**Background**

A university robotics society is entering a contest in which small robots find recyclable items and take them to a marked point. It needs one wheeled camera rover with a gripper. The members write the software themselves, repair the rover on a bench between runs, and will keep it afterwards for teaching.

**Goals**

- Close on one item at a time and move it to the marked point. Items stand upright on the floor, at least 100 mm tall and up to 0.05 kg. They range from a stiff card to an empty slim drinks can, 53 mm across and 135 mm tall. They may slide on the floor.
- Keep the item in the camera's view until it is gripped.
- Drive at 0.2 m/s or more until the battery is spent, and turn on the spot.
- Run for two hours on a charge.
- Allow a spare battery to be fitted without tools, and charging with the battery in place.
- Stop every drive with one control that a bystander can reach.

**Constraints**

- Quantity: one a year.
- Start box: 400 mm long, 320 mm wide.
- Mass: 2 kg at most, ready to run.
- Use: flat, dry indoor floors at room temperature.
- The society's own equipment must fit:
  - a 5 V single-board computer, 85 x 56 mm, with holes at 58 x 49 mm, USB sockets and a 40-pin header;
  - a USB webcam on a folding clip with a 1/4-20 UNC tripod socket, 6 mm deep;
  - a 12.6 V, 1 A lithium-ion charger with a 5.5 x 2.1 mm plug, centre positive.
- Any circuit board can be replaced with hand tools and without soldering.
- Materials and bought parts, beyond the equipment above, should cost no more than 250 euros.

---

**What the floor and the can ask for**

The items may slide, so I don't need to lift them. Dragging 0.05 kg at a friction of 0.5 takes 0.25 N. A lift would add a second servo and a moving frame to save that quarter of a newton, and the 250 euros are better spent elsewhere. The gripper can sit at deck height, as long as the jaws meet items that are 100 mm tall.

For the drive I take the full 2 kg and a rolling resistance of 5 %, because small casters roll badly. That is 1 N, or 1 N x 32.5 mm / 2 = 0.016 N m at each of two 65 mm wheels.

**Two driven wheels and two casters**

Turning on the spot rules out a steered axle. Four driven wheels would do it, but four motors that stall at 1.3 A draw 5.2 A, more than the 5 A fuse I want, and they need a second driver. So two wheels drive at the rear and two bought swivel casters carry the front. A single caster in the middle would stand where the gripper's servo hangs.

The motors are stock 25 mm gear motors, 12 V, 46:1, 130 rpm, rated at 0.1 N m. The charger settles the battery: 12.6 V means three lithium cells in series, 11.1 V nominal. The L298N bridge loses about 2 V, which leaves 9.1 / 12 x 130 = 99 rpm, or 0.34 m/s. At the pack's cut-off of 8.4 V it is 69 rpm unloaded and about 0.21 m/s under load.

Each wheel is overhung on the 4 mm shaft. With 10 N on it, 16 mm out from where the shaft's flat begins, the shaft sees 10 x 16 / 5.2 = 31 MPa. A brass hub turned from 12 mm hexagon takes the shaft's flat by a set screw and drives the rim. The rims are sintered in nylon, since dished spokes between two lips would need support in filament. The motor brackets are 1.5 mm steel, cut and bent once.

The casters stand about 9 mm taller than the drive wheels' mounting, so the deck runs 2° nose-up. I accept that: the camera tilts, and packing out the brackets would add parts.

**The deck**

One flat plate carries everything: 230 x 295 x 5 mm MDF, sold as hardboard, routed and drilled from one side. With 20 N in the middle of a 250 mm span it sags about 1 mm. At 3 mm thick it would sag (5/3)³ = 4.6 times as much. A 2 mm aluminium plate would weigh 366 g against about 255 g, and would lie bare under live boards.

**Jaws that stay parallel**

Two jaws that simply pivot would be the cheapest gripper. With pivots 25.5 mm apart, though, each jaw leans out about 27° on a 53 mm can, and the can squirts forward unless friction exceeds 0.5. So each finger hangs on a crank and a parallel link, both 32 mm long, and keeps its angle. The cranks mesh 1:1, so one standard servo drives both. The tips open to 64 mm.

The servo stalls at 0.54 N m. With the jaws shut, that gives 0.54 / (2 x 0.032) = 8.4 N at each tip, and about 15 N on the can, where the cranks stand at 56°. Both are far above the drag. The finger turns the tip force into a larger pull on its link: 8.4 x 45.5 / 7.7 = 50 N. This pull works across the printed layers of the base's link bosses, so a T-shaped rib ties the two bosses together and into the plate.

The gripper parts are PLA, printed flat so that the bending runs along the layers. A screw tightened on PLA would relax, so each pivot but the servo's own is a tapped brass sleeve, 3.96 mm in a 4 mm reamed eye, bonded into its seat. The screw clamps on the sleeve alone. The servo can drive 1.5° past the touch, worth 1.7 mm at the tips. I estimate 1.3 mm of play, so a card should still be pinched.

**Seeing, and then not seeing**

The webcam stands behind the gripper on its own tripod thread, and the gripper base's rear edge stops its foot from turning. The jaw tips lie about 44 mm ahead of the lens and 27 mm below it, 16° under its axis at the drawn tilt. A 135 mm can rises past the lens, however, and once gripped it fills the picture. The last leg to the marked point therefore runs on the wheel encoders.

The camera's nose also reaches about 7 mm past the deck's front edge, and the can stops against it. The tips then pass the can's middle by only 2 mm or so. With the head folded up, the can reaches the deck and they pass by about 7 mm, but the camera can't see it. Pushed by the nose, 112 mm up, the can also tips at a friction above 26.5 / 112 = 0.24. So the fingers must grow before release; the start box leaves 38 mm.

**Power, boards and wires**

The pack holds 11.1 V x 2.6 Ah = 28.9 Wh. It hangs under the deck just ahead of the axle, in a printed PETG cradle that is open in front. One strap and one plug release it. The plus lead runs through a 5 A fuse to a changeover switch at the right edge. Switched on, it feeds everything; switched off, it joins the pack to a charge socket beside it. Stopping therefore also cuts the computer's supply without a shutdown, which can corrupt its memory card. That stays open until the society says whether it can run from a read-only card; if not, the switch must spare the computer.

Both motors stalled draw 2.6 A. The 5 V side, with the servo stalled, adds about 1.2 A at the pack, 3.8 A in all, so the 5 A fuse holds.

The bridge, the servo board and the step-down converter are stock modules on pillars. Their wires end in screw terminals or push-on plugs. The computer sits in a PETG case with a fan, because PETG stands its warmth better than PLA. Supply and encoder wires run in adhesive clips under the deck; signal jumpers arch up to 90 mm above it and can be snagged. They must be shortened, as must the servo board's leads over the stop switch.

**Putting it together**

Brackets, casters and switch go on first, then pillars, motors and wheels. The servo is bolted to the gripper base and the pair goes onto the deck. Each jaw is built on the bench and lowered on with the timing dots facing. Case, boards, camera and cradle follow, then the plugs, and the battery last. Two 9 mm holes let a screwdriver reach the converter's terminals from below. The cradle covers the input one, so it has to come off first.

**Check against the brief**

- Start box: met, 362 x 290 mm over fingertips and tyres, in 400 x 320 mm.
- Mass: met on an estimate of 1.55 kg against 2 kg; to be weighed.
- Speed: 0.34 m/s unloaded at nominal voltage and about 0.21 m/s at cut-off. The margin there is thin and rests on a guessed rolling resistance, so it isn't shown: to be timed at 8.4 V, with a faster gearbox if it falls short.
- Turning on the spot: met; with all the drag at the casters, a wheel needs 0.033 of its 0.1 N m.
- Two hours: 28.9 Wh / 12 W = 2.4 h; to be tested.
- Items: the 64 mm opening takes the 53 mm can, and the jaws work 74 to 82 mm above the floor, below the top of a 100 mm item. The hold on the can, with longer fingers, and the pinch on a card are to be tested. An ordinary 66 mm can does not fit.
- View until gripped: to be tested with the society's camera.
- Battery change and charging in place: met.
- The society's equipment: met; computer holes at 58 x 49 mm, 4.5 mm of tripod screw in the 6 mm socket, charge socket 5.5 x 2.1 mm, centre positive.
- One stop for every drive: met once the leads over it are shortened; the lever at the deck's edge cuts the pack's plus lead.
- Boards replaced without soldering: met for the computer and the modules; an encoder board is changed with its motor.
- Cost: not costed; the parts have yet to be priced against the 250 euros. Stock modules, one servo, no lift, an MDF deck and printed parts without tooling serve it.

design.py (build123d, millimetres) builds the pieces and their assembly, and ends with product, the parts list, where each made piece names the folder of its shop programs. Its other words: bodies: what moves as one, the first standing still; joins: how the copies of a body hold; joints: a tree, each at 0 in the pose drawn; loops: pins that close a linkage; couples: gears, screws, belts and cables; rolls: how it runs on the floor; cables: drawn only; order: each copy with the way it comes from, and how far; show: about six seconds of the product at work; along: threaded on before the wire is fixed; yearly: how many are made in a year; spec: the ratings, loads, sizes and flows of such a product; drives: what moves each axis; tools: tool points with their payload. Part 1 of 3:

FILE: design.py
"""Rover: a hardboard deck on two driven wheels and two casters, with a servo gripper and a webcam."""

import math

from build123d import *


# Places are given on the deck: x to the right, y forward from its rear edge, z up from its top face.
# ---- deck
DECK_W, DECK_L, DECK_T = 230, 295, 5
NOSE_UP = 2  # degrees: the casters stand taller than the drive wheels' mounting
M2_CLEAR, M25_CLEAR, M3_CLEAR, M4_CLEAR, TRIPOD_CLEAR = 2.4, 2.9, 3.4, 4.5, 6.8
WIRE_HOLE_D = 9
WIRE_HOLES = {"front motor": (-88, 110), "rear motor": (-82, 41.5), "bridge": (-50, 113), "converter": (-46, 124), "spare": (-94, 41)}
SPARE_HOLE_D, SPARE_HOLES = 3, [(-32, 255), (70, 260)]
ROUTER_R = 3
SIDES = (-1, 1)

# ---- drive
AXLE_Y, AXLE_DROP = 13, 25
MOTOR_FACE_X = 112
GEARBOX_D, GEARBOX_L, CAN_D, CAN_L = 25, 21, 24.4, 31
BUSH_D, BUSH_L, SHAFT_D, SHAFT_L, SHAFT_FLAT = 7, 2.5, 4, 12, 1.5
MOTOR_SCREW_PITCH = 17
ENCODER_GAP, PCB_T = 1.5, 1.6
MOTOR_BACK = GEARBOX_L + CAN_L + ENCODER_GAP + PCB_T
MOTOR_PLUG_OFF, MOTOR_PLUG_PITCH, MOTOR_PLUG_L = 9.5, 2, 7
SHEET_T, BEND_R = 1.5, 1.5
BRACKET_W, BRACKET_L, BRACKET_CORNER, BUSH_HOLE_D = 26, 28, 3, BUSH_D + 0.3
BRACKET_HOLES = [(x, y) for x in (-7.5, -22) for y in (-7.5, 7.5)]  # from the motor's face and the axle
HUB_X, HUB_L, HUB_D, HUB_AF, HUB_HEX_L = 115.5, 18, 11, 12, 5.5
HUB_CHAMFER, HUB_LEAD_IN, HUB_SCREW_AT, HUB_THREAD_L = 0.5, 0.3, 4.5, 7
WHEEL_X = 132
TYRE_D, TYRE_W, TYRE_WALL, TREAD_DEPTH, TREAD_PITCHES = 65, 26, 2.5, 0.9, 28
RIM_D, RIM_W, RIM_SEAT_D, RIM_BORE, RIM_LIP = 52, 25, 49, 46, 1.5
SPOKES, SPOKE_ROOT, SPOKE_TIP, SPOKE_DEPTH, SPOKE_DISH, SPOKE_BLEND = 10, 3.4, 1.8, 4.5, 2, 0.8
RIM_STEP_D, RIM_STEP_Z = 43.5, (5.5, 8.5)  # the ledge inside the barrel
RIM_BOSS_D, RIM_NOSE_D, RIM_RECESS_D, RIM_WEB, RIM_SOCKET, RIM_PLAY, RIM_LEAD_IN = 18, 13, 9.5, 3, 5, 0.4, 1.2

# ---- casters
CASTER_X, CASTER_Y, CASTER_HOLES, CASTER_PLATE, CASTER_T = 89.5, 263.5, (28, 46), (42, 60), 1.8
CASTER_WHEEL_D, CASTER_WHEEL_W, CASTER_HUB_W, CASTER_AXLE_D, TRAIL = 42, 18, 23, 5, 18
CROWN_D, CROWN_DROP, FORK_W, KINGPIN_D = 38, 8.5, 29, 8
SWIVELS = (-50, -6)  # left and right, degrees from straight ahead

# ---- gripper
GEAR_MODULE, GEAR_TEETH, BACKLASH, PRESSURE_ANGLE = 1.5, 17, 0.2, 20
TOOTH_W, TOOTH_RING_BORE = 7.8, 17  # the teeth reach below the discs
MARK_D, MARK_AT = 1.6, 8.5
CRANK_X, CRANK_Y = GEAR_MODULE * GEAR_TEETH / 2, 266
LINK_X, LINK_Y, LINK_L, LINK_W, LINK_T, EYE_D = 4.5, 286, 32, 5.6, 5, 6.8
# The tips meet when the links point straight ahead, and open to 64.
# The servo may drive on past the touch: that is 1.7 at the tips, against 1.3 of play in pivots and teeth, so a card is pinched.
SPLAY, OVERDRIVE = 6, 1.5
GRIP_SHUT = -SPLAY
GRIP_RANGE = [GRIP_SHUT - OVERDRIVE, 80]
CRANK_DISC_D = 21.5
BASE_W, BASE_Y, BASE_T, BASE_NOSE_W, BASE_NOSE_L, LINK_BOSS_D = 49, (221, 293), 5, 24, 7, 7.8
FINGER_Z, FINGER_T, FINGER_L, JAW_W, JAW_H, JAW_START = BASE_T + 0.4, 5, 25.5, 6.8, 8, 4
JAW_TOE, TIP_CHAMFERS = LINK_X - JAW_W / 2, (0.8, 1.5)  # the jaws lean inward; inner and outer chamfer
SERRATIONS, SERRATION_PITCH, SERRATION_DEPTH = 6, 2.4, 0.5
PIVOT_Z, PIVOT_PLAY = FINGER_Z + FINGER_T, 0.2
LINK_Z = PIVOT_Z + PIVOT_PLAY
# A T-shaped rib under the links ties their bosses together and leads their pull into the base; it ends below the bosses' tops.
RIB_BAR, RIB_BAR_Y, RIB_STEM, RIB_STEM_Y = (18, 7), LINK_Y + 2, (8, 10), LINK_Y - 3
RIB_CORNER, RIB_TOP = 2, PIVOT_Z - 2 * PIVOT_PLAY
# Each pivot is a tapped brass sleeve, bonded into a reamed seat up to its countersunk foot; the screw tightens on the sleeve alone.
PIVOT_HOLE_D, PIVOT_FIT, LEAD_IN, PIVOT_SCREW_D, PIVOT_SCREW_L = 4, 0.04, 0.3, 2.5, 12
SLEEVE_D, SLEEVE_L = PIVOT_HOLE_D - PIVOT_FIT, FINGER_T + LINK_T + 2 * PIVOT_PLAY
SLEEVE_FOOT_D, SLEEVE_LAND, SLEEVE_CHAMFER, SEAT_D = 4.8, 0.3, 0.1, 5
SERVO_W, SERVO_L, SERVO_Z, SERVO_NOSE, SERVO_FLANGE, SERVO_FLANGE_T = 20, 40, (-28, 7.5), 10, 54.5, 2.5
SERVO_HOLES, SERVO_Y = (10, 48), CRANK_Y + SERVO_NOSE - SERVO_L / 2
SERVO_WINDOW = (22, 57)
SPLINE_D, SPLINE_TOP, HORN_SPAN, HORN_ARM, HORN_T, HORN_HUB_D = 6, 11.5, 16, 4, 2, 9
SERVO_BOLTS = [(-CRANK_X + i * SERVO_HOLES[0] / 2, SERVO_Y + j * SERVO_HOLES[1] / 2) for i in SIDES for j in SIDES]
BASE_BOLTS = [(CRANK_X + SERVO_HOLES[0] / 2, SERVO_Y + j * SERVO_HOLES[1] / 2) for j in SIDES]

# ---- webcam
ELBOW_Y, ELBOW_Z, ARM_L, ARM_RISE, HEAD_DROOP, HEAD_REACH = 221, 36, 44.5, 12.5, 15, 27
HEAD_W, HEAD_H, HEAD_DEPTH, HEAD_WALL, FACE_T, FACE_SAG = 79, 28.5, 23.5, 1.5, 2.5, 1.2
HEAD_ROWS = [(0, HEAD_W, HEAD_DEPTH), (8, 78, 20.5), (HEAD_H / 2, 74, 13)]  # height from the middle, width, depth
BAND_W, BAND_H, BAND_FLANK = 33, 33.5, 2.5
BAND_ROWS = [(0, BAND_W, BAND_H), (13, BAND_W, BAND_H), (15.5, 31, 28), (20.5, 29, 27), (HEAD_DEPTH + 0.3, 27, 20)]  # depth, width, height
NOSE_D, NOSE_L, LENS_D, CAMERA_BOARD_AT = 18, 9, 12, 11
HINGE_PIN_D, KNUCKLE_D, KNUCKLE_W, ELBOW_D, ELBOW_W = 3, 7, 15, 8.6, 11
ARM_W, ARM_TOP, LEG_W = (35, 41), 5.7, 31
PANEL_D, SEAM, BACK_SCREW_X, BACK_WELL_D, BACK_WELL_Y = 52, 0.4, 27, 4.4, -14
FOOT_L, FOOT_H = 14, 10
FOOT_Y = BASE_Y[0] - FOOT_L / 2 - 0.2  # the gripper's base keeps the foot from turning
TRIPOD_D, TRIPOD_DEPTH, TRIPOD_SCREW_L = 6.35, 6, 9.5  # ISO 1222 tripod socket, 1/4-20 UNC; the screw enters 4.5
CAMERA_LEAD = (47, -13, 5)
TILT_RANGE, ELBOW_RANGE = [-19, 92], [-2, 108]  # downward they end just over the gripper, upward on the clip itself

# ---- computer: Raspberry Pi model B outline, in its own frame
CASE_AT, CASE_TURN = (-23, 169), -6.5
CASE_L, CASE_W, CASE_H, CASE_WALL, CASE_BOSS_D = 90, 61, 21.6, 2, 7.4
CASE_BOSSES = [(x, s * y) for x, y in ((-46.8, 24.3), (39.3, 32.3)) for s in SIDES]
CASE_EARS, EAR_D, EAR_T = [(x, s * 36) for x in (-41, 21) for s in SIDES], 7.5, 2.4
CASE_BOLTS = CASE_EARS[2:]
PI_L, PI_W, PI_T, PI_Z = 85, 56, 1.4, 4
PI_TOP = PI_Z + PI_T
PI_HOLES = [(x, s * 24.5) for x in (-39, 19) for s in SIDES]
PIN_PITCH, PIN_W, HEADER_H, PIN_H, JUMPER_W, JUMPER_L = 2.54, 0.64, 2.5, 6, 2.45, 14
PLUG_GRIP = 0.04  # what a socket's spring contacts give way
GPIO_AT, GPIO_SLOT = (-10, 24.5), (52, 6.4)
PORT_X, USB_Y, USB_BODY, USB_LEVELS = 44.5, (19, 1), (17.5, 13.2, 15.9), (3.6, 12)
USB_SHELL, USB_DEPTH = (12, 4.5), 9  # USB type A
LAN_Y, LAN_BODY = -17.75, (21, 16, 13.5)
POWER_X, HDMI_X, AUDIO_X, MICRO_SHELL = -31.9, -10.5, 11, (6.9, 1.8)  # USB micro-B
RIBBON_SLOTS = [(3, -16.5), (-38.5, 0)]
ENCODER_PINS = (17, 26)  # the corners of the encoders' plug on the header
ENCODER_SLOT_AT, ENCODER_SLOT = (-9, 35), (17, 7)  # in the deck ahead of the case; it passes that plug
FAN_AT, FAN_W, FAN_H, FAN_HOLES, FAN_BORE, FAN_HUB_D, FAN_BLADES = (-16, 0), 30, 7, 24, 28, 16, 7
INSERT_D, INSERT_L = 3.5, 4

# ---- motor bridge: the stock L298N module, in its own frame
BRIDGE_AT, BRIDGE_TURN, BRIDGE_W, BRIDGE_PILLAR = (-86.5, 75), 2, 44, 20
BRIDGE_HOLES = [(18.5 * i, 18.5 * j) for i, j in ((-1, -1), (1, -1), (1, 1), (-1, 1))]
BRIDGE_HOLE_D = 3.2
CHIP_PIN_X, CHIP_ROWS, CHIP_PITCH, SINK_FACE_X, CHIP_SCREW_Z = -4.4, 5.08, 1.27, -14, 18.5  # Multiwatt-15
SINK_W, SINK_X, SINK_H, SINK_BASE, SINK_FIN, SINK_FINS = 23, (-21, -5), 24, 3.5, 1, 6
SINK_LIFT, SINK_PIN_D, SINK_HOLE_D, SINK_PINS = 1, 2.4, 1.6, [(-17.5, s * 10) for s in SIDES]  # its pins hold it clear of the tracks
TERMINAL_PITCH, TERMINAL_DEPTH, TERMINAL_H, MOUTH_Z = 5, 7.6, 10, 3
MOTOR_TERMINALS = [(5.7, -17.5, 0), (5.2, 17.5, 180)]
POWER_TERMINAL, BRIDGE_HEADER = (17.6, -6.5, 90), (13.1, 10)
BRIDGE_SIGNALS = ("ENA", "IN1", "IN2", "IN3", "IN4", "ENB")
BRIDGE_CAPS, BRIDGE_REGULATOR, BRIDGE_SHUNT, BRIDGE_LAMP = [(1, -7.6), (7.65, 7.5)], (0.5, 4.5, 90), (9, -8), (9.5, -1.5)
BRIDGE_DIODES = [(3.6 * k - 13, s * 16.5) for s in SIDES for k in range(4)]

# ---- PWM board: the stock PCA9685 module, in its own frame
PWM_AT, PWM_TURN, PWM_L, PWM_W, PWM_CORNER, PWM_PILLAR = (91, 185), -90, 62.2, 25.4, 3, 6
PWM_HOLES = [(28 * i, 9.5 * j) for i, j in ((-1, 1), (1, -1), (1, 1), (-1, -1))]
PWM_HOLE_D, PWM_HEADER_X = 2.2, -28.6
PWM_REST = (0, 4.5)  # a third pillar bears the push on the terminal
PWM_SIGNALS = ("V+", "3V3", "SDA", "SCL", "OE", "GND")
SERVO_BLOCKS, SERVO_ROW_Y = (-19.4, -8.2, 8.2, 19.4), -8.7
PWM_TRANSISTOR, PWM_LAMP, PWM_SPARE_HOLES = (-10.5, 9, 180), (5.5, 10.3, 90), [(-21.7, 8), (-18.2, 8), (-20.6, 10.6)]
PWM_RESISTORS, ADDRESS_PADS = [(-20, -2), (-14, -2), (13.5, -2), (21, -2), (12, 5.5), (19, 5.5)], (15.5, 10.5)
PWM_TERMINAL, SMALL_PITCH, SMALL_DEPTH, SMALL_H = (0, 9, 180), 3.5, 6.5, 8.5
TERMINAL_SCREWS, CLAMP_SHARE, CLAMP_PRESS, SCREW_WELL = {TERMINAL_PITCH: 2.5, SMALL_PITCH: 1.6}, 0.72, 0.05, 2.5

# ---- step-down converter, in its own frame
CONVERTER_AT, CONVERTER_SIZE, CONVERTER_PILLAR = (38, 64.5), (66, 41), 10
CONVERTER_HOLES = [(29 * i, 17 * j) for i in SIDES for j in SIDES]
COVER_SIZE, COVER_T, COVER_CORNER, WINDOW_CORNER = (68, 43.5), 2, 3, 1
COVER_Z = 2 * CONVERTER_PILLAR + PCB_T
LCD_AT, LCD_SIZE = (1.5, 5.5), (37, 19, 8.5)
TRIMMERS, TRIMMER_SIZE = [(-6, -11), (11, -11)], (4.8, 9.5, 9)
BUTTONS, BUTTON_W = [(25.5, 2.5), (25.5, 9.5)], 4.5
OUTLET_Y, OUTLET_DROP = 5.5, 3.3
CONVERTER_TERMINALS = [(-29.5, 1), (29.5, -6.5)]  # input and output, under the board

# ---- supply, under the deck
PACK_SIZE, PACK_Y, PACK_ROUND, PACK_LEADS = (69, 55, 19), 45.5, 6, (20.5, 25.5)  # three 18650 cells side by side
PAD_SIZE, PAD_T, PAD_CORNER, PAD_GAP = (60, 14), 4, 2, 3
STRAP_W, STRAP_T = 16, 1
XT30, XT30_AT, XT30_L, XT30_PITCH, SHELF_T = (10.2, 5.2), (45, 60), 10, 5, 6  # section, mating face, each half's length
CRADLE_BOLTS, CRADLE_WALL, CRADLE_PLAY = [(s * 28.5, 39.5) for s in SIDES], 2.4, 0.6
RAIL_X, RAIL_T, RAIL_SEAT_T, BOLT_WELL_D = 22, 8, 3, 7  # the rails bear ahead of the bolts and behind them, and hold the pack off their heads
FUSE_AT, FUSE_BODY = (60, 108), (12, 26, 10)
PLUS_AT, MINUS_AT, SPLICE_PITCH, SPLICE_L, SPLICE_H = (-40, 162), (-8, 162), 5.6, 18.3, 8.3  # lever connectors
CLIP_BASE, CLIP_ROOM, CLIP_T = (11, 11), (7, 4.5), 1
# The way of each loom: x, y and heading of its clips
ENCODER_CLIPS = [(-45, 28, 0), (-50, 76, 15), (-64, 128, 0), (-58, 184, -25)]
AXLE_CLIPS = [(14, 6, 90), (-20, 6, 90)]
SUPPLY_CLIPS = [(47, 116, 0), (62, 143, 90), (16, 143, 90), (-33, 138, 135)]
SWITCH_AT, SWITCH_HOLE_D, SWITCH_BRACKET = (110, 157, -16), 6.3, (25, (-29, 24), 19)  # length, rear and front edge, drop
JACK_Y, JACK_D, JACK_HOLE_D = -19, 8, 8.3  # the charge socket beside the switch
LUG, LUG_PITCH, SWITCH_BACK, JACK_BACK = (0.8, 2, 5), 4.7, 11.5, 10
LEVER_BALL_D, LEVER_Z, LEVER_THROW = 4.2, 3.5, 24
SWITCH_HOLES = [(-19, 6), (-19, 18)]
SWITCH_BOLTS = [(SWITCH_AT[0] + x, SWITCH_AT[1] + y) for x, y in SWITCH_HOLES]
TAPE_T, TAPE_W, MOTOR_TAPE_AT = 0.3, 19, 22

CHASSIS = Pos(0, 0, TYRE_D / 2) * Rot(NOSE_UP, 0, 0) * Pos(0, -AXLE_Y, AXLE_DROP)
# The caster's axle lies where its wheel meets the floor.
CASTER_DROP = AXLE_DROP - DECK_T + (TYRE_D - CASTER_WHEEL_D) / 2 + (CASTER_Y + TRAIL - AXLE_Y - 3) * math.tan(math.radians(NOSE_UP))
CASE = Pos(*CASE_AT) * Rot(0, 0, CASE_TURN)
BRIDGE = Pos(*BRIDGE_AT, BRIDGE_PILLAR) * Rot(0, 0, BRIDGE_TURN)
PWM = Pos(*PWM_AT, PWM_PILLAR) * Rot(0, 0, PWM_TURN)
CONVERTER = Pos(*CONVERTER_AT, CONVERTER_PILLAR)
ELBOW = Pos(0, ELBOW_Y, ELBOW_Z)
ARM = ELBOW * Rot(ARM_RISE, 0, 0)
HEAD = ARM * Pos(0, ARM_L, 0) * Rot(-ARM_RISE - HEAD_DROOP, 0, 0) * Pos(0, HEAD_REACH, 0)
FLIP = Rot(180, 0, 0)
UP, DOWN, AHEAD, BEHIND, RIGHT, LEFT = (0, 0, 1), (0, 0, -1), (0, 1, 0), (0, -1, 0), (1, 0, 0), (-1, 0, 0)
CUT = Mode.SUBTRACT
ON_BASE = (Align.CENTER, Align.CENTER, Align.MIN)


def spot(frame, *point):
    """A point of a frame, in the frame that this lies in."""
    return tuple((frame * Pos(*point)).position)


def polar(radius, degrees):
    return radius * math.cos(math.radians(degrees)), radius * math.sin(math.radians(degrees))


def span(size, middle=0):
    return middle - size / 2, middle + size / 2


def grid(along_x, along_y):
    return [(i * along_x / 2, j * along_y / 2) for i in SIDES for j in SIDES]


def pin_row(count):
    return [(k - (count - 1) / 2) * PIN_PITCH for k in range(count)]


def gpio(pin):
    """Where a pin of the computer's 40-way header stands."""
    return GPIO_AT[0] + pin_row(20)[(pin - 1) // 2], GPIO_AT[1] + PIN_PITCH / 2 * (-1 if pin % 2 else 1)


CASTER_BOLTS = [(s * CASTER_X + x, CASTER_Y + y) for s in SIDES for x, y in grid(*CASTER_HOLES)]
BRACKET_SPOTS = [(s * (MOTOR_FACE_X + x), AXLE_Y + y) for s in SIDES for x, y in BRACKET_HOLES]
BRACKET_BOLTS = BRACKET_SPOTS[:3] + BRACKET_SPOTS[4:7]  # the inner front holes stay empty
BRIDGE_SPOTS = [spot(BRIDGE, *p)[:2] for p in BRIDGE_HOLES]
PWM_SPOTS = [spot(PWM, *p)[:2] for p in [*PWM_HOLES[:2], PWM_REST]]
CONVERTER_SPOTS = [spot(CONVERTER, *p)[:2] for p in CONVERTER_HOLES]
DRIVER_HOLES = [spot(CONVERTER, *p)[:2] for p in CONVERTER_TERMINALS]  # to reach the terminals' screws from below
CASE_SPOTS = [spot(CASE, *p)[:2] for p in CASE_BOLTS]
DECK_HOLES = {
    M2_CLEAR: PWM_SPOTS,
    SPARE_HOLE_D: SPARE_HOLES,
    M3_CLEAR: BRIDGE_SPOTS + CONVERTER_SPOTS + CASE_SPOTS + BASE_BOLTS + CRADLE_BOLTS + SWITCH_BOLTS,
    M4_CLEAR: CASTER_BOLTS + BRACKET_SPOTS,
    TRIPOD_CLEAR: [(0, FOOT_Y)],
    WIRE_HOLE_D: [*WIRE_HOLES.values(), *DRIVER_HOLES],
}
DECK_WINDOWS = [((-CRANK_X, SERVO_Y), SERVO_WINDOW, 0), (spot(CASE, *ENCODER_SLOT_AT)[:2], ENCODER_SLOT, CASE_TURN)]  # middle, size, turn
CHIP_PINS = [(CHIP_PIN_X - CHIP_ROWS * (k % 2), (k - 7) * CHIP_PITCH) for k in range(15)]


# ======== features
def block(x, y, z, mode=Mode.ADD):
    """A box between the given limits."""
    with Locations((x[0], y[0], z[0])):
        Box(x[1] - x[0], y[1] - y[0], z[1] - z[0], align=Align.MIN, mode=mode)


def rod(diameter, z, at=((0, 0),), mode=Mode.ADD):
    """Upright cylinders between two heights."""
    with Locations(*[(x, y, z[0]) for x, y in at]):
        Cylinder(diameter / 2, z[1] - z[0], align=ON_BASE, mode=mode)


def pin_x(diameter, x, y=0, z=0, mode=Mode.ADD):
    with Locations(((x[0] + x[1]) / 2, y, z)):
        Cylinder(diameter / 2, x[1] - x[0], rotation=(0, 90, 0), mode=mode)


def pin_y(diameter, y, x=0, z=0, mode=Mode.ADD):
    with Locations((x, (y[0] + y[1]) / 2, z)):
        Cylinder(diameter / 2, y[1] - y[0], rotation=(90, 0, 0), mode=mode)


def hexagon(across_flats, z, mode=Mode.ADD):
    with BuildSketch(Plane.XY.offset(z[0])) as outline:
        RegularPolygon(across_flats / 2, 6, major_radius=False)
    extrude(outline.sketch, z[1] - z[0], mode=mode)


def slab(size, corner, z, at=(0, 0), mode=Mode.ADD):
    """A plate with round corners."""
    with BuildSketch(Plane.XY.offset(z[0])) as outline:
        with Locations(at):
            RectangleRounded(*size, corner)
    extrude(outline.sketch, z[1] - z[0], mode=mode)


def turned(profile, mode=Mode.ADD):
    """A body of revolution about z through (radius, z) points."""
    with BuildSketch(Plane.XZ) as section:
        Polygon(*profile, align=None)
    revolve(section.sketch, Axis.Z, mode=mode)


def across(profile, x, mode=Mode.ADD):
    """A (y, z) profile drawn out between two x."""
    with BuildSketch(Plane.YZ.offset(x[0])) as section:
        Polygon(*profile, align=None)
    extrude(section.sketch, x[1] - x[0], dir=(1, 0, 0), mode=mode)


# ======== deck and drive
def make_deck():
    with BuildPart() as deck:
        block(span(DECK_W), (0, DECK_L), (-DECK_T, 0))
        for diameter, spots in DECK_HOLES.items():
            rod(diameter, (-DECK_T, 0), spots, CUT)
        with BuildSketch():
            for middle, size, turn in DECK_WINDOWS:
                with Locations(middle):
                    RectangleRounded(*size, ROUTER_R, rotation=turn)
        extrude(amount=-DECK_T, mode=CUT)
    return deck.part


def bent_angle(length, drop, y):
    """Sheet that lies under z = 0 from x = -length, and turns down with its inner face at x = 0."""
    with BuildSketch(Plane.XZ.offset(-y[1])) as section:
        Polygon((-length, 0), (-length, -SHEET_T), (0, -SHEET_T), (0, -drop), (SHEET_T, -drop), (SHEET_T, 0), align=None)
        fillet(section.vertices().sort_by_distance((0, -SHEET_T, 0))[0], BEND_R)
        fillet(section.vertices().sort_by_distance((SHEET_T, 0, 0))[0], BEND_R + SHEET_T)
    extrude(section.sketch, y[1] - y[0], dir=(0, -1, 0))


def make_motor_bracket():
    axle = AXLE_DROP - DECK_T
    with BuildPart() as bracket:
        bent_angle(BRACKET_L, axle, span(BRACKET_W))
        fillet(bracket.edges().filter_by(Axis.Z).group_by(Axis.X)[0], BRACKET_CORNER)
        pin_x(BRACKET_W, (0, SHEET_T), z=-axle)
        pin_x(BUSH_HOLE_D, (0, SHEET_T), z=-axle, mode=CUT)
        for y in span(MOTOR_SCREW_PITCH):
            pin_x(M3_CLEAR, (0, SHEET_T), y, -axle, CUT)
        rod(M4_CLEAR, (-SHEET_T, 0), BRACKET_HOLES, CUT)
    return bracket.part


def make_gear_motor():
    """Gearbox and can of a 25 mm gear motor; the shaft leaves along +z."""
    back = -GEARBOX_L - CAN_L
    with BuildPart() as motor:
        rod(GEARBOX_D, (-GEARBOX_L, 0))
        rod(CAN_D, (back, -GEARBOX_L))
        chamfer(motor.edges().filter_by(GeomType.CIRCLE).group_by(Axis.Z)[-1], 0.4)
        fillet(motor.edges().filter_by(GeomType.CIRCLE).group_by(Axis.Z)[0], 0.8)
        turned([(GEARBOX_D / 2 - 0.3, -4), (GEARBOX_D, -4), (GEARBOX_D, -4.5), (GEARBOX_D / 2 - 0.3, -4.5)], CUT)
        rod(BUSH_D, (0, BUSH_L))
        rod(6, (back - ENCODER_GAP, back))
        rod(SHAFT_D + 0.04, (-8, BUSH_L), mode=CUT)
        rod(3, (-6, 0), [(x, 0) for x in span(MOTOR_SCREW_PITCH)], CUT)
    return motor.part


def make_motor_shaft():
    with BuildPart() as shaft:
        rod(SHAFT_D - 0.02, (-8, SHAFT_L))
        chamfer(shaft.edges().filter_by(GeomType.CIRCLE).group_by(Axis.Z)[-1], 0.3)
        block((SHAFT_FLAT, SHAFT_D), span(SHAFT_D), (SHAFT_L - 8, SHAFT_L), CUT)
    return shaft.part


def make_encoder():
    """Hall board with its magnet disc, on the motor's rear end."""
    with BuildPart() as encoder:
        rod(CAN_D, (-MOTOR_BACK, PCB_T - MOTOR_BACK))
        block((0, CAN_D / 2), span(14), (-MOTOR_BACK, PCB_T - MOTOR_BACK))
        rod(12, (-MOTOR_BACK - 3.5, -MOTOR_BACK))
        for y in span(16):
            block((-6, -2), span(1.6, y), (-MOTOR_BACK - 3.5, -MOTOR_BACK))  # Hall sensors
    return encoder.part


def make_motor_plug():
    """Six-way keyed plug in its socket, 2 mm pitch."""
    with BuildPart() as plug:  # plug and socket are one body
        block(span(5, MOTOR_PLUG_OFF), span(14), (-MOTOR_BACK - MOTOR_PLUG_L, -MOTOR_BACK))
        block(span(1, MOTOR_PLUG_OFF + 2.5), span(6), (-MOTOR_BACK - MOTOR_PLUG_L, -MOTOR_BACK - 3), CUT)
    return plug.part


def make_hub():
    round_l = HUB_L - HUB_HEX_L
    with BuildPart() as hub:
        hexagon(HUB_AF, (0, HUB_L))
        turned([(0, 0), (HUB_D / 2 - HUB_CHAMFER, 0), (HUB_D / 2, HUB_CHAMFER), (HUB_D / 2, round_l), (HUB_AF, round_l),
                (HUB_AF, HUB_L - 2), (HUB_AF / 2 - HUB_CHAMFER + 2, HUB_L - 2), (HUB_AF / 2 - HUB_CHAMFER, HUB_L), (0, HUB_L)], Mode.INTERSECT)
        rod(SHAFT_D, (0, HUB_L), mode=CUT)  # reamed for the shaft, M4 from the hexagon's end
        turned([(0, 0), (SHAFT_D / 2 + HUB_LEAD_IN, 0), (0, SHAFT_D / 2 + HUB_LEAD_IN)], CUT)
        pin_x(3, (0, HUB_D), z=HUB_SCREW_AT, mode=CUT)
    return hub.part


def make_rim():
    """Ten dished spokes in a barrel; +z is outward."""
    face, seat, bore, lip = RIM_W / 2, RIM_SEAT_D / 2, RIM_BORE / 2, RIM_D / 2
    floor = HUB_X + HUB_L - WHEEL_X
    top, nose = face - 1, face - 1 - SPOKE_DISH
    with BuildPart() as rim:
        with BuildSketch() as star:
            with PolarLocations(0, SPOKES):
                Polygon((4, -SPOKE_ROOT / 2), (bore + 1, -SPOKE_TIP / 2), (bore + 1, SPOKE_TIP / 2), (4, SPOKE_ROOT / 2), align=None)
            Circle(RIM_BOSS_D / 2 - 0.5)
            fillet(star.vertices().filter_by(lambda v: math.hypot(v.X, v.Y) < RIM_BOSS_D / 2), SPOKE_BLEND)
        extrude(amount=face)
        turned([(0, floor), (RIM_BOSS_D / 2, floor), (seat, top - SPOKE_DEPTH), (seat, top), (bore - 3, top), (RIM_NOSE_D / 2, nose), (0, nose)], Mode.INTERSECT)
        turned([(bore, -face + 0.5), (bore + 0.5, -face), (lip, -face), (lip, RIM_LIP - face), (seat, RIM_LIP - face), (seat, face - RIM_LIP),
                (lip, face - RIM_LIP), (lip, face - 0.5), (lip - 0.5, face), (seat, face), (seat - 0.5, top + 0.2), (bore, top + 0.2)])
        turned([(bore, RIM_STEP_Z[0] - 1), (bore, RIM_STEP_Z[1]), (RIM_STEP_D / 2, RIM_STEP_Z[1]), (RIM_STEP_D / 2, RIM_STEP_Z[0])])
        rod(RIM_BOSS_D, (floor - RIM_SOCKET, floor + RIM_WEB))
        rod(RIM_NOSE_D - 0.5, (floor, nose + 1))
        rod(RIM_RECESS_D, (floor + RIM_WEB, face), mode=CUT)
        rod(M4_CLEAR, (floor, face), mode=CUT)
        hexagon(HUB_AF + RIM_PLAY, (floor - RIM_SOCKET, floor), CUT)  # 12 mm wheel hexagon
        with Locations((0, 0, floor - RIM_SOCKET)):
            Cone(HUB_AF / 2 + RIM_LEAD_IN, HUB_AF / 2, RIM_LEAD_IN, align=ON_BASE, mode=CUT)
    return rim.part


def tyre_section(inset, seat):
    """The tyre's rounded section, less inset all round."""
    with BuildSketch(Plane.XZ) as section:
        radius, half = TYRE_D / 2 - inset, TYRE_W / 2 - inset
        Polygon((seat, -half), (radius, -half), (radius, half), (seat, half), align=None)
        fillet(section.vertices().group_by(Axis.X)[-1], 3.5 - inset)
    return section.sketch


def make_tyre():
    step, floor, edge = 360 / TREAD_PITCHES, TYRE_D / 2 - TREAD_DEPTH, RIM_W / 2 - RIM_LIP
    with BuildPart() as tyre:
        revolve(tyre_section(0, RIM_SEAT_D / 2), Axis.Z)
        revolve(tyre_section(TYRE_WALL + 0.5, RIM_SEAT_D / 2 - 1), Axis.Z, mode=CUT)
        for s in SIDES:
            rod(RIM_D, sorted((s * edge, s * TYRE_W)), mode=CUT)
            turned([(floor, s * 8.6), (TYRE_D, s * 8.6), (TYRE_D, s * 9.3), (floor, s * 9.3)], CUT)
        with BuildSketch(Plane.YZ.offset(floor), mode=Mode.PRIVATE) as sipes:
            for s in SIDES:
                Polygon((-2.6, s * 4.4), (-0.2, s * 4.4), (2.6, s * 8), (1.3, s * 8), (-0.8, s * 5.3), (-2.6, s * 5.3), align=None)
                Polygon((-2.6, s * 9.8), (-1.7, s * 9.8), (-1.7, s * 13), (-2.6, s * 13), align=None)
        with BuildSketch(Plane.YZ.offset(floor - 0.4), mode=Mode.PRIVATE) as waves:
            for z in (-1.8, 1.8):
                Polygon((-6.6, z - 1.3), (0, z + 0.5), (6.6, z - 1.3), (6.6, z - 0.5), (0, z + 1.3), (-6.6, z - 0.5), align=None)
        for pattern, count in ((sipes, TREAD_PITCHES), (waves, TREAD_PITCHES // 2)):
            cutter = extrude(pattern.sketch, 3, dir=(1, 0, 0), mode=Mode.PRIVATE)
            with PolarLocations(0, count, start_angle=step / 2):
                add(cutter, mode=CUT)
    return tyre.part


def make_tyre_foam():
    with BuildPart() as foam:
        revolve(tyre_section(TYRE_WALL + 0.5, RIM_SEAT_D / 2), Axis.Z)
    return foam.part


# ======== casters: z = 0 is the deck's underside, the wheel lies toward +y
def make_caster_plate():
    with BuildPart() as plate:
        slab(CASTER_PLATE, 5, (-CASTER_T, 0))
        rod(M4_CLEAR + 0.5, (-CASTER_T, 0), grid(*CASTER_HOLES), CUT)
        turned([(0, -CASTER_T), (CROWN_D / 2 - 1, -CASTER_T), (CROWN_D / 2 - 2, -4.5), (CROWN_D / 2 - 4, -5.5), (KINGPIN_D / 2, -5.5),
                (KINGPIN_D / 2, -CROWN_DROP - CASTER_T - 0.1), (11, -CROWN_DROP - CASTER_T - 0.1), (9, -CROWN_DROP - 4), (0, -CROWN_DROP - 4.5)])
    return plate.part


def fork_plan(inset):
    with BuildSketch() as plan:
        radius, half = CROWN_D / 2 - inset, FORK_W / 2 - inset
        Circle(radius)
        Polygon((-half, TRAIL + 8), (-half, 11), polar(radius, 165), polar(radius, 15), (half, 11), (half, TRAIL + 8), align=None)
    return plan.sketch


def make_caster_fork():
    top, axle, back = -CROWN_DROP, -CASTER_DROP, -CROWN_D / 2
    with BuildPart() as fork:
        extrude(fork_plan(0), CASTER_DROP + 8, dir=(0, 0, -1))
        with BuildSketch(Plane.YZ) as side:
            Polygon((back - 1, top), (back - 1, top - 6), (-8, top - 7), (TRAIL - 2.5, axle - 5.5), (TRAIL + 5.5, axle - 5.5), (TRAIL - 1, top), align=None)
            fillet(side.vertices().group_by(Axis.Y)[0], 4)
            fillet(side.vertices().sort_by_distance((-8, top - 7, 0))[0], 8)
        extrude(amount=CROWN_D, both=True, mode=Mode.INTERSECT)
        extrude(fork_plan(CASTER_T).moved(Pos(0, 0, top - CASTER_T)), CASTER_DROP, dir=(0, 0, -1), mode=CUT)
        turned([(0, top), (CROWN_D / 2 - 3.5, top), (CROWN_D / 2 - 4, top + 1.8), (CROWN_D / 2 - 5.5, -5.5), (0, -5.5)])  # ball race
        rod(KINGPIN_D + 0.1, (top - CASTER_T, 0), mode=CUT)
        pin_x(CASTER_AXLE_D, span(FORK_W), TRAIL, axle)
        for x in span(FORK_W + 1.2):
            pin_x(7.5, span(1.2, x), TRAIL, axle)  # rivet heads
            pin_x(3.5, span(1.2, x * 1.02), TRAIL, axle, CUT)
    return fork.part


def make_caster_wheel():
    radius, half, hub = CASTER_WHEEL_D / 2, CASTER_WHEEL_W / 2, CASTER_HUB_W / 2
    side = [(CASTER_AXLE_D / 2 + 0.05, hub), (7, hub), (8, half - 2), (13, half - 2), (14.5, half), (radius, half)]
    with BuildPart() as wheel:
        with BuildSketch(Plane.XZ) as section:
            Polygon(*[(r, -z) for r, z in side], *side[::-1], align=None)
            fillet(section.vertices().group_by(Axis.X)[-1], 3.5)
        revolve(axis=Axis.Z)
        turned([(radius - 0.2, -0.2), (radius + 1, -0.2), (radius + 1, 0.2), (radius - 0.2, 0.2)], CUT)  # the mould's seam
    return wheel.part


# ======== gripper
BASE_PIVOTS = [(-LINK_X, LINK_Y), (LINK_X, LINK_Y), (CRANK_X, CRANK_Y)]
FINGER_PIVOTS = [(0, 0), (CRANK_X - LINK_X, CRANK_Y - LINK_Y)]


def bore(profile, spots):
    """Holes of a (radius, z) profile."""
    with BuildPart(mode=Mode.PRIVATE) as tool:
        turned([(0, profile[0][1]), *profile, (0, profile[-1][1])])
    with Locations(*spots):
        add(tool.part, mode=CUT)


def eye_holes(spots):
    """Reamed eyes, with a lead-in from below."""
    radius = PIVOT_HOLE_D / 2
    bore([(radius + LEAD_IN, 0), (radius, LEAD_IN), (radius, LINK_T)], spots)


def sleeve_seats(spots, foot):
    """Reamed seats that take a sleeve from below, its foot at the given height."""
    radius, cone = PIVOT_HOLE_D / 2, foot + SLEEVE_LAND + (SLEEVE_FOOT_D - PIVOT_HOLE_D) / 2
    bore([(SEAT_D / 2, 0), (SEAT_D / 2, cone - SEAT_D / 2 + radius), (radius, cone), (radius, foot + FINGER_T)], spots)


def make_gripper_base():
    rear, front, half = *BASE_Y, BASE_W / 2
    with BuildPart() as base:
        with BuildSketch() as outline:
            Polygon((-half, rear), (half, rear), (half, front - BASE_NOSE_L), (BASE_NOSE_W / 2, front),
                    (-BASE_NOSE_W / 2, front), (-half, front - BASE_NOSE_L), align=None)
            fillet(outline.vertices(), 5)
        extrude(amount=BASE_T)
        block(span(SERVO_W + 0.5, -CRANK_X), span(SERVO_L + 0.5, SERVO_Y), (0, BASE_T), CUT)
        chamfer(base.faces().sort_by(Axis.Z)[0].inner_wires()[0].edges(), LEAD_IN)
        rod(LINK_BOSS_D, (0, PIVOT_Z), BASE_PIVOTS[:2])
        slab(RIB_BAR, RIB_CORNER, (0, RIB_TOP), (0, RIB_BAR_Y))
        slab(RIB_STEM, RIB_CORNER, (0, RIB_TOP), (0, RIB_STEM_Y))
        rod(2 * EYE_D, (0, PIVOT_Z), BASE_PIVOTS[2:])
        rod(M3_CLEAR, (0, BASE_T), SERVO_BOLTS + BASE_BOLTS, CUT)
        sleeve_seats(BASE_PIVOTS, FINGER_Z)
    return base.part


def gear_tooth():
    """One involute tooth that points along +x."""
    pitch = GEAR_MODULE * GEAR_TEETH / 2
    base, tip = pitch * math.cos(math.radians(PRESSURE_ANGLE)), pitch + GEAR_MODULE
    involute = lambda r: math.tan(math.acos(base / r)) - math.acos(base / r)
    half = lambda r: math.degrees((math.pi * GEAR_MODULE - BACKLASH) / (4 * pitch) + involute(pitch) - involute(r))
    radii = [base + (tip - base) * k / 4 for k in range(5)]
    with BuildSketch(mode=Mode.PRIVATE) as tooth:
        with BuildLine():
            flanks = [Spline(*[polar(r, s * half(r)) for r in radii]) for s in SIDES]
            Line(flanks[0] @ 1, flanks[1] @ 1)
            Polyline(flanks[0] @ 0, polar(base - 2, -half(base) - 2), polar(base - 2, half(base) + 2), flanks[1] @ 0)
        make_face()
    return tooth.sketch


def crank_body(side):
    """A toothed disc with an arm along +y; the teeth face the other crank, half a pitch apart from its own."""
    step = 360 / GEAR_TEETH
    angles = [k * step - SPLAY for k in range(-5, 3)] if side < 0 else [180 + SPLAY + (k + 0.5) * step for k in range(-2, 6)]
    tooth = gear_tooth()
    with BuildSketch() as outline:
        Circle(CRANK_DISC_D / 2)
        with Locations(*[Rot(0, 0, a) for a in angles]):
            add(tooth)
        SlotCenterPoint((0, LINK_L / 2), (0, LINK_L), LINK_W)
        with Locations((0, LINK_L)):
            Circle(EYE_D / 2)
    extrude(outline.sketch.moved(Pos(0, 0, LINK_T)), TOOTH_W, dir=(0, 0, -1))
    with BuildSketch() as relief:  # below the disc only the toothed sector stays
        Circle(2 * LINK_L)
        Polygon((0, 0), *[polar(CRANK_DISC_D, a) for a in (angles[0] - step / 2, *angles, angles[-1] + step / 2)], align=None, mode=CUT)
        Circle(TOOTH_RING_BORE / 2)
    extrude(relief.sketch, TOOTH_W, dir=(0, 0, -1), mode=CUT)
    eye_holes([(0, LINK_L)])
    rod(MARK_D, (LINK_T - 0.4, LINK_T), [polar(-side * MARK_AT, side * SPLAY)], CUT)


def horn_arms(play, z, mode=Mode.ADD):
    with BuildSketch(Plane.XY.offset(z[0])) as cross:
        for turn in (0, 90):
            SlotOverall(HORN_SPAN + play, HORN_ARM + play, rotation=turn)
        Circle((HORN_HUB_D + play) / 2)
    extrude(cross.sketch, z[1] - z[0], mode=mode)


def make_drive_crank():
    with BuildPart() as crank:
        crank_body(-1)
        horn_arms(0.2, (0, HORN_T), CUT)
        chamfer(crank.edges().filter_by(lambda e: abs(e.center().Z) < 0.01 and e.center().length < HORN_SPAN / 2 + 0.2 and e.length < HORN_HUB_D), LEAD_IN)
        rod(M3_CLEAR, (0, LINK_T), mode=CUT)
    return crank.part


def make_geared_crank():
    with BuildPart() as crank:
        crank_body(1)
        eye_holes([(0, 0)])
    return crank.part


def make_link():
    eyes = [(0, 0), (0, LINK_L)]
    with BuildPart() as link:
        block(span(LINK_W), (0, LINK_L), (0, LINK_T))
        rod(EYE_D, (0, LINK_T), eyes)
        eye_holes(eyes)
    return link.part


def make_right_finger():
    """The link's pin is the origin; the crank's pin lies behind it and outward."""
    heel, half = FINGER_PIVOTS[1], JAW_W / 2
    root, tip = Vector(-half, JAW_START), Vector(-half - JAW_TOE, FINGER_L)
    with BuildPart() as finger:
        with BuildSketch() as jaw:
            Polygon(root, root + (JAW_W, 0), tip + (JAW_W, 0), tip, align=None)
            for k, size in enumerate(TIP_CHAMFERS):
                chamfer(jaw.vertices().sort_by_distance(tip + (k * JAW_W, 0))[0], size)
            with Locations(*[root + (tip - root).normalized() * SERRATION_PITCH * (k + 2) for k in range(SERRATIONS)]):
                RegularPolygon(SERRATION_DEPTH, 4, mode=CUT)
        extrude(amount=JAW_H)
        with BuildSketch():
            SlotCenterPoint((heel[0] / 2, heel[1] / 2), heel, EYE_D)
            Rectangle(JAW_W, JAW_START, align=(Align.CENTER, Align.MIN))
        extrude(amount=FINGER_T)
        sleeve_seats(FINGER_PIVOTS, 0)
    return finger.part


def make_left_finger():
    with BuildPart() as finger:
        add(make_right_finger())
        mirror(about=Plane.YZ, mode=Mode.REPLACE)
    return finger.part


def make_pivot_sleeve():
    radius, foot = SLEEVE_D / 2, SLEEVE_FOOT_D / 2
    with BuildPart() as sleeve:
        turned([(0, 0), (foot, 0), (foot, SLEEVE_LAND), (radius, SLEEVE_LAND + foot - radius), (radius, SLEEVE_L), (0, SLEEVE_L)])
        chamfer(sleeve.edges().filter_by(GeomType.CIRCLE).group_by(Axis.Z)[-1], SLEEVE_CHAMFER)
        rod(PIVOT_SCREW_D, (0, SLEEVE_L), mode=CUT)  # tapped through
    return sleeve.part


def make_servo():
    """Standard servo case; the origin lies on the shaft, in the flange's top face."""
    middle = (0, SERVO_Y - CRANK_Y)
    with BuildPart() as servo:
        slab((SERVO_W, SERVO_L), 1.5, SERVO_Z, middle)
        slab((SERVO_W - 1, SERVO_FLANGE), 1.5, (-SERVO_FLANGE_T, 0), middle)
        rod(13, (0, SERVO_Z[1] + 1))
        block(span(6), (0, SERVO_NOSE + 3), (SERVO_Z[0] + 1.5, SERVO_Z[0] + 5))  # grommet
        rod(4, (-SERVO_FLANGE_T, 0), [(x, y + middle[1]) for x, y in grid(*SERVO_HOLES)], CUT)
        rod(3.4, (SERVO_Z[0], SERVO_Z[0] + 1), [(x, y + middle[1]) for x, y in grid(SERVO_W - 5, SERVO_L - 5)], CUT)
        rod(SPLINE_D + 0.04, (0, SPLINE_TOP), mode=CUT)
    return servo.part


def make_servo_output():
    """The output shaft with its cross horn on the spline."""
    with BuildPart() as output:
        rod(SPLINE_D, (0, SPLINE_TOP))
        rod(HORN_HUB_D, (SERVO_Z[1] + 1.5, LINK_Z))
        horn_arms(0, (LINK_Z, LINK_Z + HORN_T))
        rod(3, (SPLINE_TOP - 7, LINK_Z + HORN_T), mode=CUT)
    return output.part


# ======== webcam: the head looks along +y, its face at y = 0
def head_body(wall, mode=Mode.ADD):
    """Flat above and below, with a bowed face and a domed back."""
    sections = []
    for height, width, depth in [(-z, w, d) for z, w, d in HEAD_ROWS[:0:-1]] + HEAD_ROWS:
        half, back = width / 2 - wall, depth - wall
        side = [(half, -FACE_SAG), (half - 1.5, -0.42 * back), (half - 8, -0.8 * back), (half - 20, -0.97 * back)]
        with BuildSketch(Plane.XY.offset(height * (1 - 2 * wall / HEAD_H)), mode=Mode.PRIVATE) as section:
            with BuildLine():
                Spline(*side, (0, -back), *[(-x, y) for x, y in side[::-1]])
                ThreePointArc((-half, -FACE_SAG), (0, 0), (half, -FACE_SAG))
            make_face()
        sections.append(section.sketch)
    loft(sections, mode=mode)


def head_band():
    """The raised band round the head's middle."""
    sections = []
    for depth, width, height in BAND_ROWS:
        x, z = width / 2, height / 2
        flank = [(x, -z), (x + BAND_FLANK, 3.5 - z), (x + BAND_FLANK, z - 3.5), (x, z)]
        with BuildSketch(Plane.XZ.offset(depth - 0.2), mode=Mode.PRIVATE) as section:
            Polygon(*flank, *[(-a, -b) for a, b in flank], align=None)
        sections.append(section.sketch)
    loft(sections, ruled=True)


def make_webcam_shell():
    lead_x, lead_y, lead_z = CAMERA_LEAD
    with BuildPart() as shell:
        head_body(0)
        head_band()
        pin_x(5.5, (BAND_W - 4, lead_x - 8), lead_y, lead_z)
        pin_x(4.2, (BAND_W, lead_x), lead_y, lead_z)  # strain relief
        for k in range(3):
            pin_x(4.9 + 0.3 * k, span(1.4, lead_x - 1.2 - 2.4 * k), lead_y, lead_z)
        head_body(HEAD_WALL, CUT)
        for x in span(2 * BACK_SCREW_X):  # wells with the heads of the shell's screws
            pin_y(BACK_WELL_D + 2, (BACK_WELL_Y - 4.5, BACK_WELL_Y + 1), x)
            pin_y(BACK_WELL_D, (-HEAD_DEPTH, BACK_WELL_Y), x, mode=CUT)
            pin_y(3.4, (BACK_WELL_Y - 1.4, BACK_WELL_Y), x)
            for width, height in ((2, 0.5), (0.5, 2)):
                block(span(width, x), (BACK_WELL_Y - 1.4, BACK_WELL_Y - 0.6), span(height), CUT)
        split(bisect_by=Plane.XZ.offset(FACE_T))
        for x in span(40):
            pin_y(4, (HEAD_WALL - HEAD_DEPTH, -CAMERA_BOARD_AT - PCB_T), x)  # posts for the board
        block(span(KNUCKLE_W), (-HEAD_REACH, -HEAD_DEPTH), span(4))
        pin_x(KNUCKLE_D, span(KNUCKLE_W), -HEAD_REACH)
        pin_x(HINGE_PIN_D, span(BAND_W - 4), -HEAD_REACH)
    return shell.part


def make_webcam_face():
    grille = [(s * (25 + 2.2 * i), 2.6 * (j - 4) + 1.3 * (i % 2)) for s in SIDES for i in range(6) for j in range(9 - i % 2)]
    with BuildPart() as face:
        head_body(0)
        head_band()
        split(bisect_by=Plane.XZ.offset(FACE_T), keep=Keep.BOTTOM)
        with Locations(Rot(-90, 0, 0)):
            Cone(NOSE_D / 2 + 3.5, NOSE_D / 2 + 0.5, 2.5, align=ON_BASE)
        pin_y(NOSE_D, (0, NOSE_L))
        pin_y(NOSE_D - 3, (NOSE_L - 1, NOSE_L), mode=CUT)
        pin_y(LENS_D, (-FACE_T, NOSE_L), mode=CUT)
        with BuildSketch(Plane.XZ):
            Circle(PANEL_D / 2)  # the seam round the glossy panel
            Circle(PANEL_D / 2 - SEAM, mode=CUT)
            with Locations(*[p for p in grille if math.hypot(*p) > PANEL_D / 2 + 0.8]):
                Circle(0.55)
            with Locations((17, 0)):
                Circle(0.8)  # lamp
        extrude(amount=FACE_T - 0.7, mode=CUT)
    return face.part


def make_webcam_board():
    """Sensor board with its lens holder and microphones."""
    with BuildPart() as board:
        block(span(56), (-CAMERA_BOARD_AT - PCB_T, -CAMERA_BOARD_AT), span(20))
        block(span(15), (-CAMERA_BOARD_AT, -5), span(15))
        pin_y(LENS_D, (1 - CAMERA_BOARD_AT, -5), mode=CUT)
        block((10, 17), (-CAMERA_BOARD_AT, 1 - CAMERA_BOARD_AT), span(7))
        for x in span(48):
            pin_y(6, (-CAMERA_BOARD_AT, 3 - CAMERA_BOARD_AT), x)
    return board.part


def make_webcam_lens():
    with BuildPart() as lens:
        turned([(0, -9), (LENS_D / 2, -9), (LENS_D / 2, NOSE_L - 1.5), (4.5, NOSE_L - 1.5), (4, NOSE_L - 2.5), (2.2, NOSE_L - 2.5), (2, NOSE_L - 3.5), (0, NOSE_L - 3)])
    return lens.part


def make_webcam_arm():
    """The clip's upper leaf; the elbow is the origin, the head's hinge lies along +y."""
    tip = ARM_L - KNUCKLE_D / 2 - 1
    with BuildPart() as arm:
        for y, width in zip((0, tip), ARM_W):
            with BuildSketch(Plane.XZ.offset(-y)) as section:
                half = width / 2
                Polygon((-half, -8), (half, -8), (half, ARM_TOP - 3), (half - 5, ARM_TOP), (5 - half, ARM_TOP), (-half, ARM_TOP - 3), align=None)
                fillet(section.vertices().filter_by(lambda v: v.Y > 0), 3)
        loft()
        across([(-1, -9), (tip - 3, -9), (tip - 3, -7.5), (tip / 2, -1.2), (-1, 0)], span(50), CUT)
        pin_x(ELBOW_D, span(ARM_W[0] - 1))
        block(span(BAND_W - 4), (tip, ARM_L), span(KNUCKLE_D - 1))
        pin_x(KNUCKLE_D - 1, span(BAND_W - 4), ARM_L)
        block(span(KNUCKLE_W), (tip, ARM_L + KNUCKLE_D), span(10), CUT)
        pin_x(ELBOW_D + 0.6, span(ELBOW_W), mode=CUT)
        pin_x(HINGE_PIN_D, span(50), mode=CUT)
        pin_x(HINGE_PIN_D, span(50), ARM_L, mode=CUT)
        rod(2.2, (2.2, KNUCKLE_D), [(x, ARM_L - 2.5) for x in span(23)], CUT)  # screws of the hinge
    return arm.part


def make_webcam_leg():
    """The clip's lower leaf and foot; the elbow is the origin."""
    heel, toe = span(FOOT_L, FOOT_Y - ELBOW_Y)
    with BuildPart() as leg:
        across([(heel, -ELBOW_Z), (toe, -ELBOW_Z), (toe, FOOT_H - ELBOW_Z), (toe - 2, FOOT_H - ELBOW_Z), (1, -5), (-5, -5)], span(LEG_W))
        across([(-5, -5), (1, -5), (2, 0), (-3.5, 0)], span(ELBOW_W))
        pin_x(ELBOW_D, span(ELBOW_W))
        pin_x(HINGE_PIN_D, span(ARM_W[0] - 1))
        rod(TRIPOD_D, (-ELBOW_Z, TRIPOD_DEPTH - ELBOW_Z), [(0, FOOT_Y - ELBOW_Y)], CUT)
    return leg.part

# ======== computer: z = 0 is the deck's top
def case_body(z):
    """The outline that base and lid share, with its four screw bosses."""
    with BuildSketch(Plane.XY.offset(z[0])) as outline:
        RectangleRounded(CASE_L, CASE_W, 3)
        with Locations(*CASE_BOSSES):
            Circle(CASE_BOSS_D / 2)
        necks = outline.vertices().filter_by(lambda v: any(abs(math.dist((v.X, v.Y), p) - CASE_BOSS_D / 2) < 0.01 for p in CASE_BOSSES))
        fillet(necks.filter_by(lambda v: (v.X < 0 and abs(v.Y) < 24 and v.X > -45.1) or (0 < v.X < 39 and abs(v.Y) < 31)), 6)
    extrude(outline.sketch, z[1] - z[0])


def case_room(z):
    slab((CASE_L - 2 * CASE_WALL, CASE_W - 2 * CASE_WALL), 2, z, mode=CUT)


def make_case_base():
    with BuildPart() as base:
        case_body((0, PI_TOP))
        rod(EAR_D, (0, EAR_T), CASE_EARS)
        for x, y in CASE_EARS:
            block(span(EAR_D, x), sorted((y, y * 0.7)), (0, EAR_T))
        case_room((CASE_WALL, PI_TOP))
        rod(7, (0, PI_Z), PI_HOLES)
        rod(INSERT_D, (0, PI_TOP), PI_HOLES + CASE_BOSSES, CUT)
        rod(M3_CLEAR, (0, EAR_T), CASE_EARS, CUT)
        block((-CASE_L / 2, CASE_WALL - CASE_L / 2), span(14), (CASE_WALL, PI_TOP), CUT)  # memory card
    return base.part


def make_case_lid():
    far, side, play = (PORT_X - 4, CASE_L / 2), (-CASE_W / 2, CASE_WALL - CASE_W / 2), 0.6
    with BuildPart() as lid:
        case_body((PI_TOP, CASE_H))
        case_room((PI_TOP, CASE_H - CASE_WALL))
        rod(M25_CLEAR, (PI_TOP, CASE_H), CASE_BOSSES + [(FAN_AT[0] + x, FAN_AT[1] + y) for x, y in grid(FAN_HOLES, FAN_HOLES)], CUT)
        rod(FAN_BORE - 1, (PI_TOP, CASE_H), [FAN_AT], CUT)
        block(span(GPIO_SLOT[0], GPIO_AT[0]), span(GPIO_SLOT[1], GPIO_AT[1]), (PI_TOP, CASE_H), CUT)
        for x, y in RIBBON_SLOTS:
            block(span(2, x), span(17, y), (PI_TOP, CASE_H), CUT)
        for y in USB_Y:
            block((PORT_X - USB_BODY[0] - play / 2, far[1]), span(USB_BODY[1] + play, y), (PI_TOP, CASE_H), CUT)
        block(far, span(LAN_BODY[1] + play, LAN_Y), (PI_TOP, PI_TOP + LAN_BODY[2] + play), CUT)
        for x, width, height in ((POWER_X, 8.6, 3.6), (HDMI_X, 16, 7), (AUDIO_X, 7, 6.6)):
            block(span(width, x), side, (PI_TOP, PI_TOP + height), CUT)
        block(span(22, HDMI_X), (side[0], side[0] + 0.8), (PI_TOP, PI_TOP + 10), CUT)  # relief for the plug's grip
    return lid.part


def make_pi_board():
    with BuildPart() as board:
        slab((PI_L, PI_W), 3, (PI_Z, PI_TOP))
        rod(2.75, (PI_Z, PI_TOP), PI_HOLES, CUT)
        for x, y, size in ((-15.5, 3, 14), (14, 7, 9)):
            block(span(size, x), span(size, y), (PI_TOP, PI_TOP + 1.2))  # processor and USB hub
        for x, y in RIBBON_SLOTS:
            block(span(3, x), span(21, y), (PI_TOP, PI_TOP + 5.5))  # ribbon sockets
        block((-CASE_L / 2 + 0.5, -28), span(12), (PI_Z - 1.4, PI_Z))  # memory card in its socket
        block(span(7, AUDIO_X), (-PI_W / 2, -15.5), (PI_TOP, PI_TOP + 6))
        pin_y(6, (-CASE_W / 2, -PI_W / 2), AUDIO_X, PI_TOP + 3.1)
        pin_y(3.5, (-CASE_W / 2, -17), AUDIO_X, PI_TOP + 3.1, CUT)
    return board.part


def make_pi_usb():
    """A stack of two sockets; its mouth is at x = 0."""
    length, width, height = USB_BODY
    with BuildPart() as stack:
        block((-length, 0), span(width), (0, height))
        for z in USB_LEVELS:
            block((-USB_DEPTH, 0), span(USB_SHELL[0]), span(USB_SHELL[1] - PLUG_GRIP, z), CUT)
        for y in span(6):
            block((-8, -1.5), span(2.4, y), (height - 0.5, height), CUT)  # spring tongues
    return stack.part


def make_pi_lan():
    length, width, height = LAN_BODY
    with BuildPart() as jack:
        block((-length, 0), span(width), (0, height))
        block((-14, 0), span(11.8), (4, 11), CUT)  # RJ45
        block((-14, 0), span(6), (1.5, 4), CUT)
    return jack.part


def make_pi_hdmi():
    with BuildPart() as socket:
        block(span(15), (-1.5, 10), (0, 6.2))
        block(span(14), (-1.5, 6), (1.2, 5.7), CUT)
        block(span(11), (-0.5, 6), (3, 4.3))
    return socket.part


def make_pi_inlet():
    with BuildPart() as socket:
        block(span(7.6), (-1, 4.6), (0, 2.8))
        block(span(MICRO_SHELL[0]), (-1, 3), span(MICRO_SHELL[1] - PLUG_GRIP, 1.4), CUT)
    return socket.part


def make_fan_frame():
    with BuildPart() as frame:
        slab((FAN_W, FAN_W), 2.5, (0, FAN_H))
        rod(FAN_BORE, (0, FAN_H), mode=CUT)
        rod(M25_CLEAR, (0, FAN_H), grid(FAN_HOLES, FAN_HOLES), CUT)
        with Locations((0, 0, FAN_H - 1)), PolarLocations(FAN_BORE / 2 - 3, 3, start_angle=30):
            Box(7.5, 2.4, 1, align=ON_BASE)
    return frame.part


def make_fan_motor():
    with BuildPart() as motor:
        rod(FAN_HUB_D - 1.6, (FAN_H - 1, FAN_H))
        rod(3, (1.5, FAN_H))
    return motor.part


def make_fan_rotor():
    with BuildPart() as rotor:
        rod(FAN_HUB_D - 2, (0.6, FAN_H - 1.1))
        with Locations((0, 0, 3.2)), PolarLocations(9.5, FAN_BLADES):
            Box(7, 6, 0.6, rotation=(40, 0, 0))
        rod(3.04, (1.5, FAN_H), mode=CUT)
    return rotor.part


# ======== boards and what stands on them: z = 0 is a board's underside, or the foot of a part
def terminal_pins(place, ways, pitch):
    x, y, turn = place
    return [spot(Pos(x, y) * Rot(0, 0, turn), (k - (ways - 1) / 2) * pitch, 0)[:2] for k in range(ways)]


def make_bridge_board():
    with BuildPart() as board:
        block(span(BRIDGE_W), span(BRIDGE_W), (0, PCB_T))
        rod(BRIDGE_HOLE_D, (0, PCB_T), BRIDGE_HOLES, CUT)
        rod(SINK_HOLE_D, (0, PCB_T), SINK_PINS, CUT)
    return board.part


def make_pwm_board():
    pad = PCB_T + 0.1
    empty = [(middle + x, SERVO_ROW_Y + y) for middle in SERVO_BLOCKS[2:] for x in pin_row(4) for y in pin_row(3)]
    empty += [(-PWM_HEADER_X, y) for y in pin_row(6)] + PWM_SPARE_HOLES
    with BuildPart() as board:
        slab((PWM_L, PWM_W), PWM_CORNER, (0, PCB_T))
        rod(1.8, (0, pad), empty)
        rod(4, (0, pad), PWM_HOLES[2:])
        with Locations((*ADDRESS_PADS, 0)), GridLocations(2.6, 1.7, 6, 2):
            Box(1.9, 1.3, pad, align=ON_BASE)
        rod(1, (0, pad), empty, CUT)
        rod(PWM_HOLE_D, (0, pad), PWM_HOLES, CUT)
    return board.part


def make_chip(size, legs, pitch):
    """A surface-mount package with a row of legs along each of its x sides."""
    with BuildPart() as chip:
        Box(*size, align=ON_BASE)
        with GridLocations(size[0], pitch, 2, legs):
            Box(1.6, pitch / 2, size[2] / 2, align=ON_BASE)
    return chip.part


def make_power_package():
    """TO-252, its tab toward -x."""
    with BuildPart() as package:
        Box(6, 6.5, 2.3, align=ON_BASE)
        block((-4, 0), span(5.3), (0, 0.5))
        for y in span(4.6):
            block((0, 5.8), span(0.8, y), (0, 1))
    return package.part


def make_lamp():
    with BuildPart() as lamp:
        Box(2, 1.25, 0.4, align=ON_BASE)
        Box(1.3, 1.25, 1, align=ON_BASE)
    return lamp.part


def make_shunt():
    """The link that switches the bridge's 5 V regulator on."""
    with BuildPart() as shunt:
        Box(2 * PIN_PITCH, JUMPER_W, HEADER_H + PIN_H, align=ON_BASE)
        with Locations((0, 0, HEADER_H + PIN_H)):
            Box(3.6, 1.2, 2, mode=CUT)
    return shunt.part
